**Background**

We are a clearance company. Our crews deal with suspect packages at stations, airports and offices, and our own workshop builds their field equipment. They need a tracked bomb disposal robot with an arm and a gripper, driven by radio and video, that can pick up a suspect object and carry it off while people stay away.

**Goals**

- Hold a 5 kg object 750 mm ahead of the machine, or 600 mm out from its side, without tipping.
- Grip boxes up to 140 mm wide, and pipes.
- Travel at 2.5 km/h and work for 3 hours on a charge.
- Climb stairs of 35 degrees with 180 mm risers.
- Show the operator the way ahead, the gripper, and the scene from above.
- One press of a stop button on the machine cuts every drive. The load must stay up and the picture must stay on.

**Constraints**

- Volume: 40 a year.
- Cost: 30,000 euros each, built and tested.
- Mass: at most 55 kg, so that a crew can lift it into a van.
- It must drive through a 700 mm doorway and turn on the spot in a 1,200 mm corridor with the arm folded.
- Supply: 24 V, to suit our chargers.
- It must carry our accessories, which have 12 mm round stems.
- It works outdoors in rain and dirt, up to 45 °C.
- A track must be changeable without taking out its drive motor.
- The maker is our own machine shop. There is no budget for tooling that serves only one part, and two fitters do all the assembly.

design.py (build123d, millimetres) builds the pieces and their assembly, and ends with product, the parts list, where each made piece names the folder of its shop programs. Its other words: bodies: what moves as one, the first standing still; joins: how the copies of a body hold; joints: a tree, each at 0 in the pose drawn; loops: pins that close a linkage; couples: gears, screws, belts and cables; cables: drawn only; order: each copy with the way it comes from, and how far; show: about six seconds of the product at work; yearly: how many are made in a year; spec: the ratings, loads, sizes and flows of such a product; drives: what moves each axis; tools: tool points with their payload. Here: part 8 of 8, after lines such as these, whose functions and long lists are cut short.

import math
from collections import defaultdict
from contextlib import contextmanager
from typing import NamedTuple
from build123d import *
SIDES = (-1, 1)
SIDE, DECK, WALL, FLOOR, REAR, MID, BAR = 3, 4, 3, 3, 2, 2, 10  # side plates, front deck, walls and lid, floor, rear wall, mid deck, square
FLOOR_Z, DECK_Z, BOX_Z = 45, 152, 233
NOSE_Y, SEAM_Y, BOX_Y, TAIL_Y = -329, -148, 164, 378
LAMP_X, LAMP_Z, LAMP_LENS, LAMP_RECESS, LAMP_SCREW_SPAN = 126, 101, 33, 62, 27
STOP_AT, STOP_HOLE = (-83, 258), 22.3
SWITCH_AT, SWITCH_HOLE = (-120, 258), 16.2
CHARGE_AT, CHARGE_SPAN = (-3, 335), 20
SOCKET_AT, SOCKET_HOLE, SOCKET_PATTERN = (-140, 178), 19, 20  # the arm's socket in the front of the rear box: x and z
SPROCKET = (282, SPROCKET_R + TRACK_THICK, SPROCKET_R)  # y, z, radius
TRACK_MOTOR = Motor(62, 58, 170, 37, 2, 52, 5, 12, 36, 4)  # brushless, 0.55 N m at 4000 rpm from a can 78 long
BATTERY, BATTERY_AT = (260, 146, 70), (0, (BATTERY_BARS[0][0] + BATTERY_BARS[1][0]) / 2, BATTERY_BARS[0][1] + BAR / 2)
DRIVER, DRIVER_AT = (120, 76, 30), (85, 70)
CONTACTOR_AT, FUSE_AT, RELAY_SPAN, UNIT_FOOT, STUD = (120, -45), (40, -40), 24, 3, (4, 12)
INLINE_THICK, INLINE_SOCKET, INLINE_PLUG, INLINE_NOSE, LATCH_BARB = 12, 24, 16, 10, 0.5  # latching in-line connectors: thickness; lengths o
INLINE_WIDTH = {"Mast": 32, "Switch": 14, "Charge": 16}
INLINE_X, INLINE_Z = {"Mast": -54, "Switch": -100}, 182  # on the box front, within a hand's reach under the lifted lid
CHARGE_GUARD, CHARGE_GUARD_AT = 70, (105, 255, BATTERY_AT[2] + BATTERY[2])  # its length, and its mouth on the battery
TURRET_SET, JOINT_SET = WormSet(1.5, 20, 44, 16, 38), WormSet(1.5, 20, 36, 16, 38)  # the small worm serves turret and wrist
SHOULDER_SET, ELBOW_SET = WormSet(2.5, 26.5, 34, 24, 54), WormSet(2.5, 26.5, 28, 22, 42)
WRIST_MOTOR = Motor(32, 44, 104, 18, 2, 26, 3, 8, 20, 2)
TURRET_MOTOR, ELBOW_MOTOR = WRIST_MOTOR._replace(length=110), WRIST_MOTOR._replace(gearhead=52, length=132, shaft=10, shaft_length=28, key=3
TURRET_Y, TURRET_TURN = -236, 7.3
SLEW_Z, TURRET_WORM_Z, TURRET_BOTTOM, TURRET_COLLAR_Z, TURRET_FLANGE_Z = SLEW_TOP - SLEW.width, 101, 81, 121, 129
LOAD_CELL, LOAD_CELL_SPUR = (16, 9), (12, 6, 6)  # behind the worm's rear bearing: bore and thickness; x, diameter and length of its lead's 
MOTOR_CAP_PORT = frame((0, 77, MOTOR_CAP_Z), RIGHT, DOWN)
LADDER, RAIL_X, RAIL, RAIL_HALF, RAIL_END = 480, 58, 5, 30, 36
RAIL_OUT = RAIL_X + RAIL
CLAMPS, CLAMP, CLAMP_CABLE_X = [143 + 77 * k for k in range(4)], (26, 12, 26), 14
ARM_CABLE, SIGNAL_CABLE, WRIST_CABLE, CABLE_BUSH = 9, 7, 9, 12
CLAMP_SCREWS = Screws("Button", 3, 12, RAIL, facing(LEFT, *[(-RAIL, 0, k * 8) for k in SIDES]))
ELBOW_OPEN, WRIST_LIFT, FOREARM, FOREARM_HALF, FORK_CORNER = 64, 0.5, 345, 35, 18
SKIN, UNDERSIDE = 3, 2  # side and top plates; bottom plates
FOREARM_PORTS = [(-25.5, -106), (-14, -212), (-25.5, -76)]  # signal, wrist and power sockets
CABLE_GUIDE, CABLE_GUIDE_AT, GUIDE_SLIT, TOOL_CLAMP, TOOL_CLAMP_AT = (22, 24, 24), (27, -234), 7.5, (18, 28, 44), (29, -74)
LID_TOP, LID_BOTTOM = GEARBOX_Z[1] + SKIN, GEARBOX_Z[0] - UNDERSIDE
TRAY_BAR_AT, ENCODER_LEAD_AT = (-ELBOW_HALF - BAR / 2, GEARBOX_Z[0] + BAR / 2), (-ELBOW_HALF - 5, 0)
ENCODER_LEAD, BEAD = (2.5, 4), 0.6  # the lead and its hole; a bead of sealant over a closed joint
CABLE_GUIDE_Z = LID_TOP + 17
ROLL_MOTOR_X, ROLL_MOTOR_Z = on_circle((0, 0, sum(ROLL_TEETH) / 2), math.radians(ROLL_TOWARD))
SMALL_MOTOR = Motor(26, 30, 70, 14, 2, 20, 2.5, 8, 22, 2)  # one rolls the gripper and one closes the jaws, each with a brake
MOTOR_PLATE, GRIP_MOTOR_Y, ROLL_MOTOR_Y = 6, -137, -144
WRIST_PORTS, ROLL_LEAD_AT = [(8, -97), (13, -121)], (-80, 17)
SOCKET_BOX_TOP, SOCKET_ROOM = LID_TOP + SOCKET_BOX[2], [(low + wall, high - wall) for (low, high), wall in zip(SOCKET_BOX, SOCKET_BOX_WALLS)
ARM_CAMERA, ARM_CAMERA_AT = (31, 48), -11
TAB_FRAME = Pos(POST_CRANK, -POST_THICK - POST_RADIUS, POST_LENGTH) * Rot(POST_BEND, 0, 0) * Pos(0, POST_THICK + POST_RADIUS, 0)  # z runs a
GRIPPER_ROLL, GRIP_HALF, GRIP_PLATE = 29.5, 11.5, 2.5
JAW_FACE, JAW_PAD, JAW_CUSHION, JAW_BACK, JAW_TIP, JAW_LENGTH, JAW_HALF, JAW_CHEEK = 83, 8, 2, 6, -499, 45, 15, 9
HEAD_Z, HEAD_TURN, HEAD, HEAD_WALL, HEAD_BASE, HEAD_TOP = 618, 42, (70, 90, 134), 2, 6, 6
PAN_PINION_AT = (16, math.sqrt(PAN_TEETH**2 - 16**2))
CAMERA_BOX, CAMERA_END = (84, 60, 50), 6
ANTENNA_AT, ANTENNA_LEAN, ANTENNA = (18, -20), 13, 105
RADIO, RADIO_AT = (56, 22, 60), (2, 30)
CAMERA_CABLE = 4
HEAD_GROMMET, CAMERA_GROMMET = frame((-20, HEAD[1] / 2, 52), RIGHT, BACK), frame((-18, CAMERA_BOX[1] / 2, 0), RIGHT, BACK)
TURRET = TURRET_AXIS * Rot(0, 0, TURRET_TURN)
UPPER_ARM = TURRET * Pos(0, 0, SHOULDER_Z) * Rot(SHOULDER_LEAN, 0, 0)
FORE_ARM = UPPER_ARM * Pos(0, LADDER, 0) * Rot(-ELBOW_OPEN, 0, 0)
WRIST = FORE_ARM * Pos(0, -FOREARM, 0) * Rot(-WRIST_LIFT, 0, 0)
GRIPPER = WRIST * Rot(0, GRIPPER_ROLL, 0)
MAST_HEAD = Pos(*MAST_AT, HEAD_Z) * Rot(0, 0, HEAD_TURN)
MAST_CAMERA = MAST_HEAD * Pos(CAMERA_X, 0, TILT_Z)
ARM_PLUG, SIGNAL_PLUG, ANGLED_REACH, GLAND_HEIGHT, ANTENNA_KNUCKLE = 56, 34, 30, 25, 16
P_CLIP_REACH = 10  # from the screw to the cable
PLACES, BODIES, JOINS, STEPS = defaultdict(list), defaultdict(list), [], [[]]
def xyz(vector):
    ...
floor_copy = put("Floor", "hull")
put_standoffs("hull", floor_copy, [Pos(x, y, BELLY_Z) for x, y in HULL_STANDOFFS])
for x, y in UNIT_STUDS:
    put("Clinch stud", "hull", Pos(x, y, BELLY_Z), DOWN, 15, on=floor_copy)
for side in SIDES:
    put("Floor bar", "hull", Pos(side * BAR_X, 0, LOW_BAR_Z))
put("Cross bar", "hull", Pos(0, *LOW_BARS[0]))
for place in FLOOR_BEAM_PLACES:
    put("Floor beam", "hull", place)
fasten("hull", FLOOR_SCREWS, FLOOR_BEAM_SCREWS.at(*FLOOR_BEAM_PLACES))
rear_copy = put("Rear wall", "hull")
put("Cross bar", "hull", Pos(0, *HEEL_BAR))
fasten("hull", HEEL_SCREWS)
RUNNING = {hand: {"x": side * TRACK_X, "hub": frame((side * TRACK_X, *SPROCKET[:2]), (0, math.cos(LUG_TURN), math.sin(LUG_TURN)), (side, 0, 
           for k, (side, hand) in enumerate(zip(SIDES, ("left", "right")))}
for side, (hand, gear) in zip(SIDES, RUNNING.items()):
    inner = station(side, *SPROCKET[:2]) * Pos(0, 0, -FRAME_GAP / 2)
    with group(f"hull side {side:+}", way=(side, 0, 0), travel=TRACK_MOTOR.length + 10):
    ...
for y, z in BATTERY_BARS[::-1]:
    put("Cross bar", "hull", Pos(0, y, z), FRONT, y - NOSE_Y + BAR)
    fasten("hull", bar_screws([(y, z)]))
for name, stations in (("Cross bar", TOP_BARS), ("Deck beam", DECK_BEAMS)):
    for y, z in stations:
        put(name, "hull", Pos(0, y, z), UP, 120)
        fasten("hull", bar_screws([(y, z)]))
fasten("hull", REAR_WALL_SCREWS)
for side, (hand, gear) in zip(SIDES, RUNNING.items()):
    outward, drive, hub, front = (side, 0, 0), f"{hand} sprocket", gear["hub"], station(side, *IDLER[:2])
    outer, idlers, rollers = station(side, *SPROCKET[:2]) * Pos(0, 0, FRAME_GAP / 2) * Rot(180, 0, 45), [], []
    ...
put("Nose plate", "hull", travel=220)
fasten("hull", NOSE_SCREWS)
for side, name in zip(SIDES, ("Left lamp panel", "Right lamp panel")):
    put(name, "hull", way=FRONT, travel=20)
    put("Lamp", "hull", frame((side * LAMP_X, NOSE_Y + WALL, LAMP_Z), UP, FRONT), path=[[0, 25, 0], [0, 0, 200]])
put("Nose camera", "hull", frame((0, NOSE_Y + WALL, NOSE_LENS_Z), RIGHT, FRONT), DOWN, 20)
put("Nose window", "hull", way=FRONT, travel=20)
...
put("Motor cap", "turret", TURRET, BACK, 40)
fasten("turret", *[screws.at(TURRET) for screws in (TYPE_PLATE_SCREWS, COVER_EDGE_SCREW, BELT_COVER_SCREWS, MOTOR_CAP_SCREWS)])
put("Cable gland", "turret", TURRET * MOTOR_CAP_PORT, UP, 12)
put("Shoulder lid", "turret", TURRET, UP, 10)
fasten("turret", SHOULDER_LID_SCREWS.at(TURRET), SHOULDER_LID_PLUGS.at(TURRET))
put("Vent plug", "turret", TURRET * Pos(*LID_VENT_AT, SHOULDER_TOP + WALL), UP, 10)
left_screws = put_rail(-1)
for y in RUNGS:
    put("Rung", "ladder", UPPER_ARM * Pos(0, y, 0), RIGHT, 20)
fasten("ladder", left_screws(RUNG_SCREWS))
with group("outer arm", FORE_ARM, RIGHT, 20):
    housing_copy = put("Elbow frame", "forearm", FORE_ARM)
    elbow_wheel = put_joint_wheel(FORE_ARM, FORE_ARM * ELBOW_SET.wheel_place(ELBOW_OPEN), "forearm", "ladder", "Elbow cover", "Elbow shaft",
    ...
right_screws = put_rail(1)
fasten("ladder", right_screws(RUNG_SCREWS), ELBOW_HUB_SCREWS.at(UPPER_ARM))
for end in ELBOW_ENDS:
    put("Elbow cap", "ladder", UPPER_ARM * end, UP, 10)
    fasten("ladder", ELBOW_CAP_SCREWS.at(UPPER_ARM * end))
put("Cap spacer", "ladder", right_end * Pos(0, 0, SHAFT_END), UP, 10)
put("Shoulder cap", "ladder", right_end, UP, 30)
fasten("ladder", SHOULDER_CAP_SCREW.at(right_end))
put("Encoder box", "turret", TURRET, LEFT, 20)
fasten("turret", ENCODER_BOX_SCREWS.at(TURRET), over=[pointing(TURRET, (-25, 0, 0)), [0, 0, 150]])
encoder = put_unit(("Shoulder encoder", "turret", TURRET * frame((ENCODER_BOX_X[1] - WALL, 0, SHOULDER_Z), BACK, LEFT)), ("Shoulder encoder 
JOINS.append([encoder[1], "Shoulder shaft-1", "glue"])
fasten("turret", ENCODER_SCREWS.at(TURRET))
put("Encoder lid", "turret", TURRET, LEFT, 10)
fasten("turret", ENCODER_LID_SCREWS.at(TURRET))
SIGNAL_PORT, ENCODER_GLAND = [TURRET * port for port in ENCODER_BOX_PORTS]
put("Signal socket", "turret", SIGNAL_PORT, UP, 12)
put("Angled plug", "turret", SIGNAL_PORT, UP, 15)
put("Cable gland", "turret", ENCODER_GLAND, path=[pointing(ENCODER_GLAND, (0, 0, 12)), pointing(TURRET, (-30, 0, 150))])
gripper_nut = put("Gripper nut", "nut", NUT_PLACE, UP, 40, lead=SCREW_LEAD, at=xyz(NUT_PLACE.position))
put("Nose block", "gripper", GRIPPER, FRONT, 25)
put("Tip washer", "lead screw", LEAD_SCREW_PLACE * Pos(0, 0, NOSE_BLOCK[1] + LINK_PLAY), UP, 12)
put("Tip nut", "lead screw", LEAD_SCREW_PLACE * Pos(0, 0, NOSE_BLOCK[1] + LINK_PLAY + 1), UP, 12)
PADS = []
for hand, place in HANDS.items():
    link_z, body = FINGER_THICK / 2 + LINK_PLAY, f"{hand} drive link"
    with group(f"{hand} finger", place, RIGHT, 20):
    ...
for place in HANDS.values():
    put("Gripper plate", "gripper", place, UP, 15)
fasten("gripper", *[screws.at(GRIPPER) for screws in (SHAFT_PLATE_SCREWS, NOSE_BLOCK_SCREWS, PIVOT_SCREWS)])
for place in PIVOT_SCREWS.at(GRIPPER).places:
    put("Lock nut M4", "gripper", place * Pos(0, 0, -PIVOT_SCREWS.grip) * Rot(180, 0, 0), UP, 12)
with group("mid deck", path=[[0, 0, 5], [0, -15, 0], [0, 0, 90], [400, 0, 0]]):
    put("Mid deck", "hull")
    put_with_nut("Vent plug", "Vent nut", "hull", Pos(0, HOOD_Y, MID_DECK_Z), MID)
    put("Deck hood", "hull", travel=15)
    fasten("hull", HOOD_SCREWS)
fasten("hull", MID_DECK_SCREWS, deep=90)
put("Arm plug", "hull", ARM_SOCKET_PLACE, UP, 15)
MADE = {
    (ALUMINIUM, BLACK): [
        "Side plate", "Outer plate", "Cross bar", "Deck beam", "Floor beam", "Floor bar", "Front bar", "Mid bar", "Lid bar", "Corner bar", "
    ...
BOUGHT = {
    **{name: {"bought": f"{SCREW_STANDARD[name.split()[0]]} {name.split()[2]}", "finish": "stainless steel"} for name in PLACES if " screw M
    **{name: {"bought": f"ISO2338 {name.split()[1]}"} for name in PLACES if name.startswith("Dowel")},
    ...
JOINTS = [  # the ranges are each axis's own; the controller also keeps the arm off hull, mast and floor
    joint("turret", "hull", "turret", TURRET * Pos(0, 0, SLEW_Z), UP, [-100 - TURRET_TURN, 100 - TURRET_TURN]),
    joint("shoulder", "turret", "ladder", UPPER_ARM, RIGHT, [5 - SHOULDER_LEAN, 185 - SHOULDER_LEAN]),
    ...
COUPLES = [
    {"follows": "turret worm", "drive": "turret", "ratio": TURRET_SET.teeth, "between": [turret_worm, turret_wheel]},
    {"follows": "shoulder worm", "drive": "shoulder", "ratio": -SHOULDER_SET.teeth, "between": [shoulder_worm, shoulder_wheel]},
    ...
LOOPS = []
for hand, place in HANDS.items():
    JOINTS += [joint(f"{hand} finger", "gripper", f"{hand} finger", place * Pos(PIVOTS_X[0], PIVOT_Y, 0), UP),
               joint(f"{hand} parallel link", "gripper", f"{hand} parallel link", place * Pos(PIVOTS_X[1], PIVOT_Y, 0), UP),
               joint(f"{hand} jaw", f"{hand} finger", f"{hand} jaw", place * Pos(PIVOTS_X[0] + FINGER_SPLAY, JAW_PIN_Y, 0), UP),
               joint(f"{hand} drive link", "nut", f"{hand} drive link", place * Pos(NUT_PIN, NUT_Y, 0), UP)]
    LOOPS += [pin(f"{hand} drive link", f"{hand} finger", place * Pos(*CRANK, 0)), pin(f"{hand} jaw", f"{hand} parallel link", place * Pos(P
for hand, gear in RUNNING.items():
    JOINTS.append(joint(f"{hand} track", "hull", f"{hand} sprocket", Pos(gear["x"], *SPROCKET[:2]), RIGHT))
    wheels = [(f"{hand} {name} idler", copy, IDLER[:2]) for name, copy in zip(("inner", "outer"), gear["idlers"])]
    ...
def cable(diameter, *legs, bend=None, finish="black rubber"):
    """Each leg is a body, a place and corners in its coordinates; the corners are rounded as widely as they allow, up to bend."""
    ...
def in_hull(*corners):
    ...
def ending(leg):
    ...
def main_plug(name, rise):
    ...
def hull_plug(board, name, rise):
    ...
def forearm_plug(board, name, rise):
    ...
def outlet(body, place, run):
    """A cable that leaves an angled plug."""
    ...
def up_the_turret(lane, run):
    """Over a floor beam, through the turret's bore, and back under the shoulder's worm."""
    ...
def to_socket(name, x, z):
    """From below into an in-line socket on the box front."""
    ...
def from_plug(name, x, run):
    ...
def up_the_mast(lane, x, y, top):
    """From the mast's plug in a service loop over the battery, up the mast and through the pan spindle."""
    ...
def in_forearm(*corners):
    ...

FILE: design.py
def up_to_socket(port, x, y, z):
    """Into the back of a socket in the forearm's lid."""
    return ("forearm", FORE_ARM * Pos(*FOREARM_PORTS[port]), (x, y, z), (x, y, PINS_Z))


def down_the_wrist(y, *corners):
    """From the back of the wrist's socket, over the motor and down the gap beside it."""
    x, y = WRIST_PORTS[0][0], WRIST_PORTS[0][1] + y
    return ("wrist", WRIST, (x, y, BOX_PINS_Z), (x, y, BOX_PINS_Z - 6.5), (LEAD_X, y, BOX_PINS_Z - 11.5), (LEAD_X, y, corners[0][2]), *corners)


RED, PALE = "red rubber", "#c9c4bc plastic"
LOOP_Z, UNDER_TURRET, TERMINAL_Y, TERMINAL_Z = 212, 70, BATTERY_AT[1] - BATTERY[1] / 2 - 4, BATTERY_AT[2] + 12
DRIVER_FRONT, DRIVER_BACK, DRIVER_Z = DRIVER_AT[1] - DRIVER[1] / 2 + 7, DRIVER_AT[1] + DRIVER[1] / 2 - 7, FLOOR_Z + DRIVER[2] - 12  # its two rows of terminals
GUARD_X, GUARD_Z = CHARGE_GUARD_AT[0] - CHARGE_GUARD + 20, CHARGE_GUARD_AT[2] + INLINE_THICK / 2
CLAMP_X, CLIP_X, CLIP_Z = RAIL_OUT + CLAMP_CABLE_X, -RAIL_OUT - SIGNAL_CABLE / 2 - 0.9, CLAMP_SCREWS.places[1].position.Z + P_CLIP_REACH
PINS_Z, BOX_PINS_Z, LEAD_X, LAMP_BACK = LID_TOP - 8, SOCKET_BOX_TOP - 8, WRIST_MOTOR.diameter / 2 + 3.5, NOSE_Y + WALL + 26

# Supply rails, none of which is shown:
#   battery     24 V 25 Ah, 60 A, behind the 40 A fuse; charged through the socket on the lid and the guard's 10 A fuse and diode, so the socket is never live
#   drive rail  24 V 40 A, behind the contactor: the track driver, and through a 15 A fuse each the hull's and the forearm's joint boards (three contacts a pole)
#               on each joint board a slow 3 A fuse feeds the second axis, and another the next board; these guard the wrist cable's 3 A contacts
#   logic rail  24 V 2 A, from the fuse holder's 5 A tap, through the main board's 3 A fuse and the power switch: every controller and encoder
#   12 V 2 A    converter on the main board: lamps, cameras and radio
#   5 V 1 A     a converter on each board: encoders, and 3.3 V for its controller
# The stop button is normally closed and lies in series with the contactor's coil: it cuts the drive rail and the brakes close, while controllers, encoders and video stay on.
# Each axis has a shunt, by which its board limits the current and sets the grip. A load cell takes the thrust of the shoulder's worm, and the main board has an inclinometer.
# Every lead to the rear lid and the mast parts at a latching plug and has a service loop, so that the lid lifts 150 before they are undone.
# The wrist cable has 27 cores: 8 each for the wrist, roll and grip motors, and 3 for the arm camera.
# Drivers and inputs, with the cable that reaches each load; each arm brake takes 0.25 A:
#   track motors (12 A, 25 A peak), their brakes and encoders         track driver                  one cable each
#   shoulder motor (5.8 A, 8.7 A peak), brake and encoder             hull board 1, first axis      through the turret's bore
#   shoulder output encoder                                           hull board 1, encoder         through the turret's bore
#   shoulder load cell (5 V, 10 mA, pulse-width output)               hull board 2, encoder         through the turret's bore
#   turret motor (2 A, 4 A peak), brake, encoder                          hull board 1, second axis     lead under the deck
#   pan and tilt motors (0.3 A, 0.6 A peak) and encoders              hull board 2                  mast lead plug, up the mast
#   elbow motor (4 A, 6 A peak), brake, encoder and output encoder    forearm board 1, first axis   leads in the forearm, fed by the arm cable
#   wrist motor (1.6 A, 2.5 A peak), brake and encoder                forearm board 1, second axis  wrist cable
#   roll and grip motors (0.8 A, 1.3 A peak), encoders, two brakes    forearm board 2               wrist cable
#   arm camera                                                        main board, video             pale lead, wrist cable, signal cable, turret's bore
#   mast camera, antenna                                              radio, on the main board's mast plug, by the mast lead plug
#   stop button, power switch                                         main board, a plug each       switch lead plug
#   lamps, nose camera, contactor coil                                main board, a plug each
CABLES = [
    # power in the hull
    cable(5, in_hull((62, TERMINAL_Y, TERMINAL_Z), (62, TERMINAL_Y, 106), (FUSE_AT[0] + 9, FUSE_AT[1], 106), (FUSE_AT[0] + 9, FUSE_AT[1], FLOOR_Z + 20)), finish=RED),
    cable(5, in_hull((FUSE_AT[0] - 9, FUSE_AT[1], FLOOR_Z + 20), (FUSE_AT[0] - 9, FUSE_AT[1], 128), (CONTACTOR_AT[0] - 9, CONTACTOR_AT[1], 128), (CONTACTOR_AT[0] - 9, CONTACTOR_AT[1], FLOOR_Z + 56)), finish=RED),
    cable(5, in_hull((CONTACTOR_AT[0] + 9, CONTACTOR_AT[1], FLOOR_Z + 56), (CONTACTOR_AT[0] + 9, CONTACTOR_AT[1], 128), (120, DRIVER_FRONT, 128), (120, DRIVER_FRONT, DRIVER_Z)), finish=RED),
    cable(5, in_hull((48, TERMINAL_Y, TERMINAL_Z), (48, TERMINAL_Y, 90), (120, DRIVER_BACK, 90), (120, DRIVER_BACK, DRIVER_Z))),
    cable(5, from_plug("Charge", 0, 22), in_hull((CHARGE_GUARD_AT[0] + INLINE_PLUG + 22, CHARGE_AT[1], GUARD_Z), (*CHARGE_AT, GUARD_Z), (*CHARGE_AT, BOX_Z - 14)), bend=20),
    cable(5, in_hull((GUARD_X, CHARGE_GUARD_AT[1] - INLINE_WIDTH["Charge"] / 2, GUARD_Z), (GUARD_X, TERMINAL_Y - 2, GUARD_Z + 2), (GUARD_X, TERMINAL_Y - 2, TERMINAL_Z + 16)), bend=15),
    *[cable(8, in_hull((x, DRIVER_BACK, DRIVER_Z), (x, DRIVER_BACK, 90), (side * 20, 205, SPROCKET[1]), (side * 20, SPROCKET[0] - TRACK_MOTOR.diameter / 2, SPROCKET[1]))) for side, x in zip(SIDES, (50, 75))],
    cable(8, main_plug("drive rail", 40), in_hull((45, DRIVER_FRONT, 95.6), (45, DRIVER_FRONT, DRIVER_Z))),
    cable(3, main_plug("supply", 25), in_hull((0, 99, 80), (0, FUSE_AT[1], 80), (0, FUSE_AT[1], FLOOR_Z + 15), (FUSE_AT[0] - 16, FUSE_AT[1], FLOOR_Z + 15)), finish=RED),
    cable(4, main_plug("contactor", 62), in_hull((80, -15, 116), (80, CONTACTOR_AT[1], 65), (CONTACTOR_AT[0] - 17, CONTACTOR_AT[1], 65))),
    cable(4, main_plug("power switch", 54), to_socket("Switch", -3, 110)),
    cable(4, main_plug("stop", 64), to_socket("Switch", 3, 120)),
    cable(8, main_plug("arm", 40), in_hull((SOCKET_AT[0], 205, 96), (SOCKET_AT[0], 205, SOCKET_AT[1]), (SOCKET_AT[0], BOX_Y + 14, SOCKET_AT[1]))),
    cable(6, main_plug("joint bus", 35), ending(hull_plug(0, "bus in", 35))),
    cable(6, hull_plug(0, "bus out", 28), ending(hull_plug(1, "bus in", 28))),
    # service loops to the switches in the rear lid
    cable(4, from_plug("Switch", 3, 14), in_hull((INLINE_X["Switch"] + 3, 230, LOOP_Z), (-25, 230, LOOP_Z), (-25, STOP_AT[1], LOOP_Z), (STOP_AT[0] + 10, STOP_AT[1], LOOP_Z))),
    cable(4, from_plug("Switch", -3, 18), in_hull((INLINE_X["Switch"] - 3, 224, LOOP_Z - 10), (-15, 224, LOOP_Z - 10), (-15, 290, LOOP_Z - 10), (SWITCH_AT[0], 290, LOOP_Z - 10), (SWITCH_AT[0], SWITCH_AT[1] + 7, LOOP_Z - 10))),
    # lamps and nose camera
    cable(4, main_plug("left lamp", 75), in_hull((-LAMP_X, -240, 130), (-LAMP_X, -275, LAMP_Z), (-LAMP_X, LAMP_BACK, LAMP_Z))),
    cable(4, main_plug("right lamp", 80), in_hull((LAMP_X, -110, 120), (LAMP_X, -260, LAMP_Z), (LAMP_X, LAMP_BACK, LAMP_Z))),
    cable(4, main_plug("nose camera", 70), in_hull((80, -150, 110), (80, -317, 90), (27, -317, 90))),
    # turret and shoulder
    cable(5, hull_plug(0, "second axis", 36), in_hull((-145, -145, TURRET_WORM_Z), (-145, TURRET_Y + TURRET_SET.centres + TURRET_MOTOR.diameter / 2, TURRET_WORM_Z))),
    cable(7, hull_plug(0, "first axis", 62), in_hull((-15, -105, 117)), *up_the_turret(0, MOTOR_CAP_PORT.position.Y), ("turret", TURRET * MOTOR_CAP_PORT, (0, 0, -10)), bend=22),
    cable(4, hull_plug(0, "encoder", 24), *up_the_turret(1, 80), ("turret", ENCODER_GLAND, (-2.3, 0, 70), (-2.3, 0, -27), (42, 0, -27))),
    cable(4, main_plug("video", 52), in_hull((-40, -60, 100)), *up_the_turret(2, 72), ("turret", ENCODER_GLAND, (2.3, 0, 60), (2.3, 0, -22), (73, -4, -19)), bend=13),
    cable(2.5, hull_plug(1, "encoder", 52), in_hull((0, -75, 108)), *up_the_turret(3, 78), ("turret", LOAD_CELL_PLACE * Pos(LOAD_CELL_SPUR[0], 0, -LOAD_CELL_SPUR[2]), (0, 0, -15), (0, 0, 0))),
    # mast
    cable(4, main_plug("mast", 55), to_socket("Mast", 0, 111)),
    cable(3.5, hull_plug(1, "second axis", 44), in_hull((-100, 20, 104), (-96, 60, 104)), to_socket("Mast", 8, 104)),
    cable(3.5, hull_plug(1, "first axis", 52), in_hull((-113.5, 10, 108), (-113.5, 70, 108)), to_socket("Mast", -8, 122)),
    cable(4, *up_the_mast(0, -2.5, 0, 95), ("head", MAST_HEAD, (-2.5, RADIO_AT[1] - RADIO[1] / 2, 95))),
    cable(3.5, *up_the_mast(-1, -1.8, 3.8, 85), ("head", MAST_HEAD, (24, 3.8, 85), (PAN_PINION_AT[0], -30, 85), (PAN_PINION_AT[0], -30, 58.7))),
    cable(3.5, *up_the_mast(1, -1.8, -3.8, 78), ("head", MAST_HEAD, (-1.8, -36, 78), (-17.5, -36, 48), (-17.5, -12.2, 48))),
    cable(3, ("head", MAST_HEAD, (ANTENNA_AT[0], RADIO_AT[1] - RADIO[1] / 2, 105), (*ANTENNA_AT, 105), (*ANTENNA_AT, HEAD[2] - HEAD_TOP))),
    cable(CAMERA_CABLE, ("head", MAST_HEAD, (-20, 28, HEAD[2] - HEAD_TOP - RADIO[2]), (-20, 28, 52), (-20, 118, 52)), ("camera", MAST_CAMERA * CAMERA_GROMMET, (0, 0, 88), (0, 0, 4 - CAMERA_BOX[1] / 2)), bend=30),
    # arm cable: in a slack bight over the deck, up the right rail and round the elbow
    cable(ARM_CABLE, ("hull", ARM_SOCKET_PLACE, (0, 0, ARM_PLUG), (0, 0, ARM_PLUG + 35)), ("hull", TURRET, (-62, 125, 159), (10, 250, 159), (126, 165, 159)), ("turret", TURRET, (106, -18, 159), (104, -18, 202), (100, 45, 278)),
          ("ladder", UPPER_ARM, (CLAMP_X, CLAMPS[0] - 30, 0), (CLAMP_X, CLAMPS[-1] + 28, 0), (CLAMP_X, LADDER - 25, -34), (CLAMP_X + 8, LADDER + 80, -45)),
          ending(outlet("forearm", FOREARM_SOCKETS[2], 110)), bend=90),
    # signal cable: a tall loop for the shoulder's swing, up the left rail and round the elbow
    cable(SIGNAL_CABLE, outlet("turret", SIGNAL_PORT, 45), ("turret", TURRET, (-85, -38, 458), (-83, 2, 494)),
          ("ladder", UPPER_ARM, (CLIP_X, CLAMPS[2] - 35, CLIP_Z), (CLIP_X, CLAMPS[-1] + 25, CLIP_Z), (-80, LADDER - 10, -25), (-92, LADDER + 75, -25)),
          ending(outlet("forearm", FOREARM_SOCKETS[0], 65)), bend=60),
    # forearm: each lead that leaves the tray lies in a loop, which lets the tray down by 65
    cable(6, forearm_plug(0, "bus in", 32), in_forearm((12, -115, 10.6), (FOREARM_PORTS[2][0], -115, 10.6)), up_to_socket(2, 0, 0, 10.6)),
    cable(5, forearm_plug(0, "bus out", 20), ending(forearm_plug(1, "bus in", 20))),
    cable(5, forearm_plug(0, "first axis", 36), in_forearm((28, -130, 14.6), (28, -172, 14.6), (-4, -172, 14.6), (-4, -172, ELBOW_SET.centres - ELBOW_MOTOR.diameter / 2 + 0.5))),
    cable(ENCODER_LEAD[0], forearm_plug(0, "encoder", 43), in_forearm((30, -98, 21.6), (30, -98, 0), (26, *ENCODER_LEAD_AT), (FOREARM_HALF + SKIN, *ENCODER_LEAD_AT)), bend=7.8),
    cable(3, ending(up_to_socket(0, 0, 0, 24)), up_to_socket(1, 0, 4.5, 24)),
    cable(3, forearm_plug(0, "second axis", 27), in_forearm((22, FOREARM_PORTS[1][1], 5.6)), up_to_socket(1, -4.5, 0, 5.6), bend=10),
    cable(3, forearm_plug(1, "first axis", 50), in_forearm((26, -246, 28.6), (26, -222, 28.6)), up_to_socket(1, 0, -4.5, 28.6), bend=10),
    cable(3, forearm_plug(1, "second axis", 37), in_forearm((30, -232, 15.6), (26, -201, 15.6)), up_to_socket(1, 4.5, 0, 15.6), bend=10),
    # wrist cable, which draws its slack through the guide as the wrist dips, and passes outside the forearm as it rises
    cable(WRIST_CABLE, outlet("forearm", FOREARM_SOCKETS[1], 50), in_forearm((-94, -130, 80), *[(CABLE_GUIDE_AT[0], CABLE_GUIDE_AT[1] + y, CABLE_GUIDE_Z) for y in (104, -35)], (66, -340, 100)),
          ending(outlet("wrist", WRIST_PLUG, 40)), bend=36),
    # leads in the wrist, long enough to lift the socket box by 45, and the arm camera's lead
    cable(3, down_the_wrist(-3.5, (LEAD_X, -124, -8), (LEAD_X, -124, 17.5), (11.3, -138, 25.7)), bend=10),
    cable(3, down_the_wrist(0, (LEAD_X, -52, -20), (0, -52, 0), (0, GRIP_MOTOR_Y + SMALL_MOTOR.length, 0)), bend=10),
    cable(3, down_the_wrist(3.5, (12, *ROLL_LEAD_AT), (ROLL_MOTOR_X + 12, *ROLL_LEAD_AT)), bend=10),
    cable(3, ("wrist", WRIST, (*WRIST_PORTS[1], BOX_PINS_Z), (*WRIST_PORTS[1], BOX_PINS_Z - 9.5), (3, -102, BOX_PINS_Z - 9.5), (3, -102, BOX_PINS_Z))),
    cable(5, ("wrist", POST * TAB_FRAME * Pos(0, ARM_CAMERA[0] / 2, ARM_CAMERA_AT + 12), (12.5, 6, 0), (30, 14, -6)), ("wrist", WRIST_SOCKETS[1], (0, 0, SIGNAL_PLUG + 22), (0, 0, SIGNAL_PLUG)), bend=40, finish=PALE),
]

product = {
    "name": "Tracked bomb disposal robot",
    "yearly": 40,
    "pieces": {**{name: {"folder": name.lower().replace(" ", "_"), "material": material, "finish": finish} for (material, finish), names in MADE.items() for name in names}, **BOUGHT},
    "bodies": dict(BODIES),
    "joins": JOINS,
    "joints": JOINTS,
    "loops": LOOPS,
    "couples": COUPLES,
    "drives": [
        *[{"joint": f"{hand} track", "by": gear["motor"], "rated": 20, "peak": 40, "speed": 600, "brake": True} for hand, gear in RUNNING.items()],
        # the worm drives are rated at breakaway, with a friction of 0.15
        {"joint": "turret", "by": turret_motor, "rated": 40, "peak": 80, "speed": 13.5, "brake": True},
        {"joint": "shoulder", "by": shoulder_motor, "rated": 160, "peak": 240, "speed": 11.5, "brake": True},
        {"joint": "elbow", "by": elbow_motor, "rated": 80, "peak": 120, "speed": 15, "brake": True},
        {"joint": "wrist pitch", "by": wrist_motor, "rated": 36, "peak": 54, "speed": 12, "brake": True},
        {"joint": "wrist roll", "by": roll_motor, "rated": 5, "peak": 7.5, "speed": 60, "brake": True},
        {"joint": "grip", "by": grip_motor, "rated": 1.5, "peak": 2.2, "speed": 360, "brake": True, "with": "wrist roll"},
        {"joint": "pan", "by": pan_motor, "rated": 0.95, "peak": 1.4, "speed": 60},  # the clutch slips at this peak
        {"joint": "tilt", "by": tilt_motor, "rated": 1, "peak": 2, "speed": 48},
    ],
    # Against tipping, the controller stops any move that takes the arm's moment, forward or back, past 115 N m, or past 95 N m beyond 45 degrees of slew, and less on a slope.
    # That keeps the centre of mass 45 inside rollers and tracks, and lets 5 kg out to 1180 ahead and 1030 to a side. The load cell reads a forward moment, moving or braked
    # and whatever the worm's friction. A backward one goes into the worm's front bearing, so whenever the cell is unloaded or gives no signal,
    # the moment is worked out from the encoders for the full 5 kg.
    "tools": [{"on": PADS[1], "at": xyz((GRIPPER * Pos(0, JAW_TIP + JAW_LENGTH / 2, 0)).position), "payload_kg": 5}],
    "cables": CABLES,
    "order": STEPS[0],
    "show": [
        {"move": {"turret": -20, "shoulder": 75, "elbow": 25, "wrist pitch": -10, "pan": -60, "tilt": -20, "left track": 240, "right track": 240}, "seconds": 2.5},
        {"move": {"wrist roll": GRIPPER_ROLL, "shoulder": 90}, "seconds": 1},
        {"move": {"grip": 2520}, "seconds": 1},
        {"move": {"turret": 40, "shoulder": 30, "elbow": 10, "wrist pitch": -25, "pan": 0, "tilt": 10, "left track": 0, "right track": 0}, "seconds": 2},
    ],
    "spec": {"grams": 48300, "volts": 24, "run_hours": 3},
}
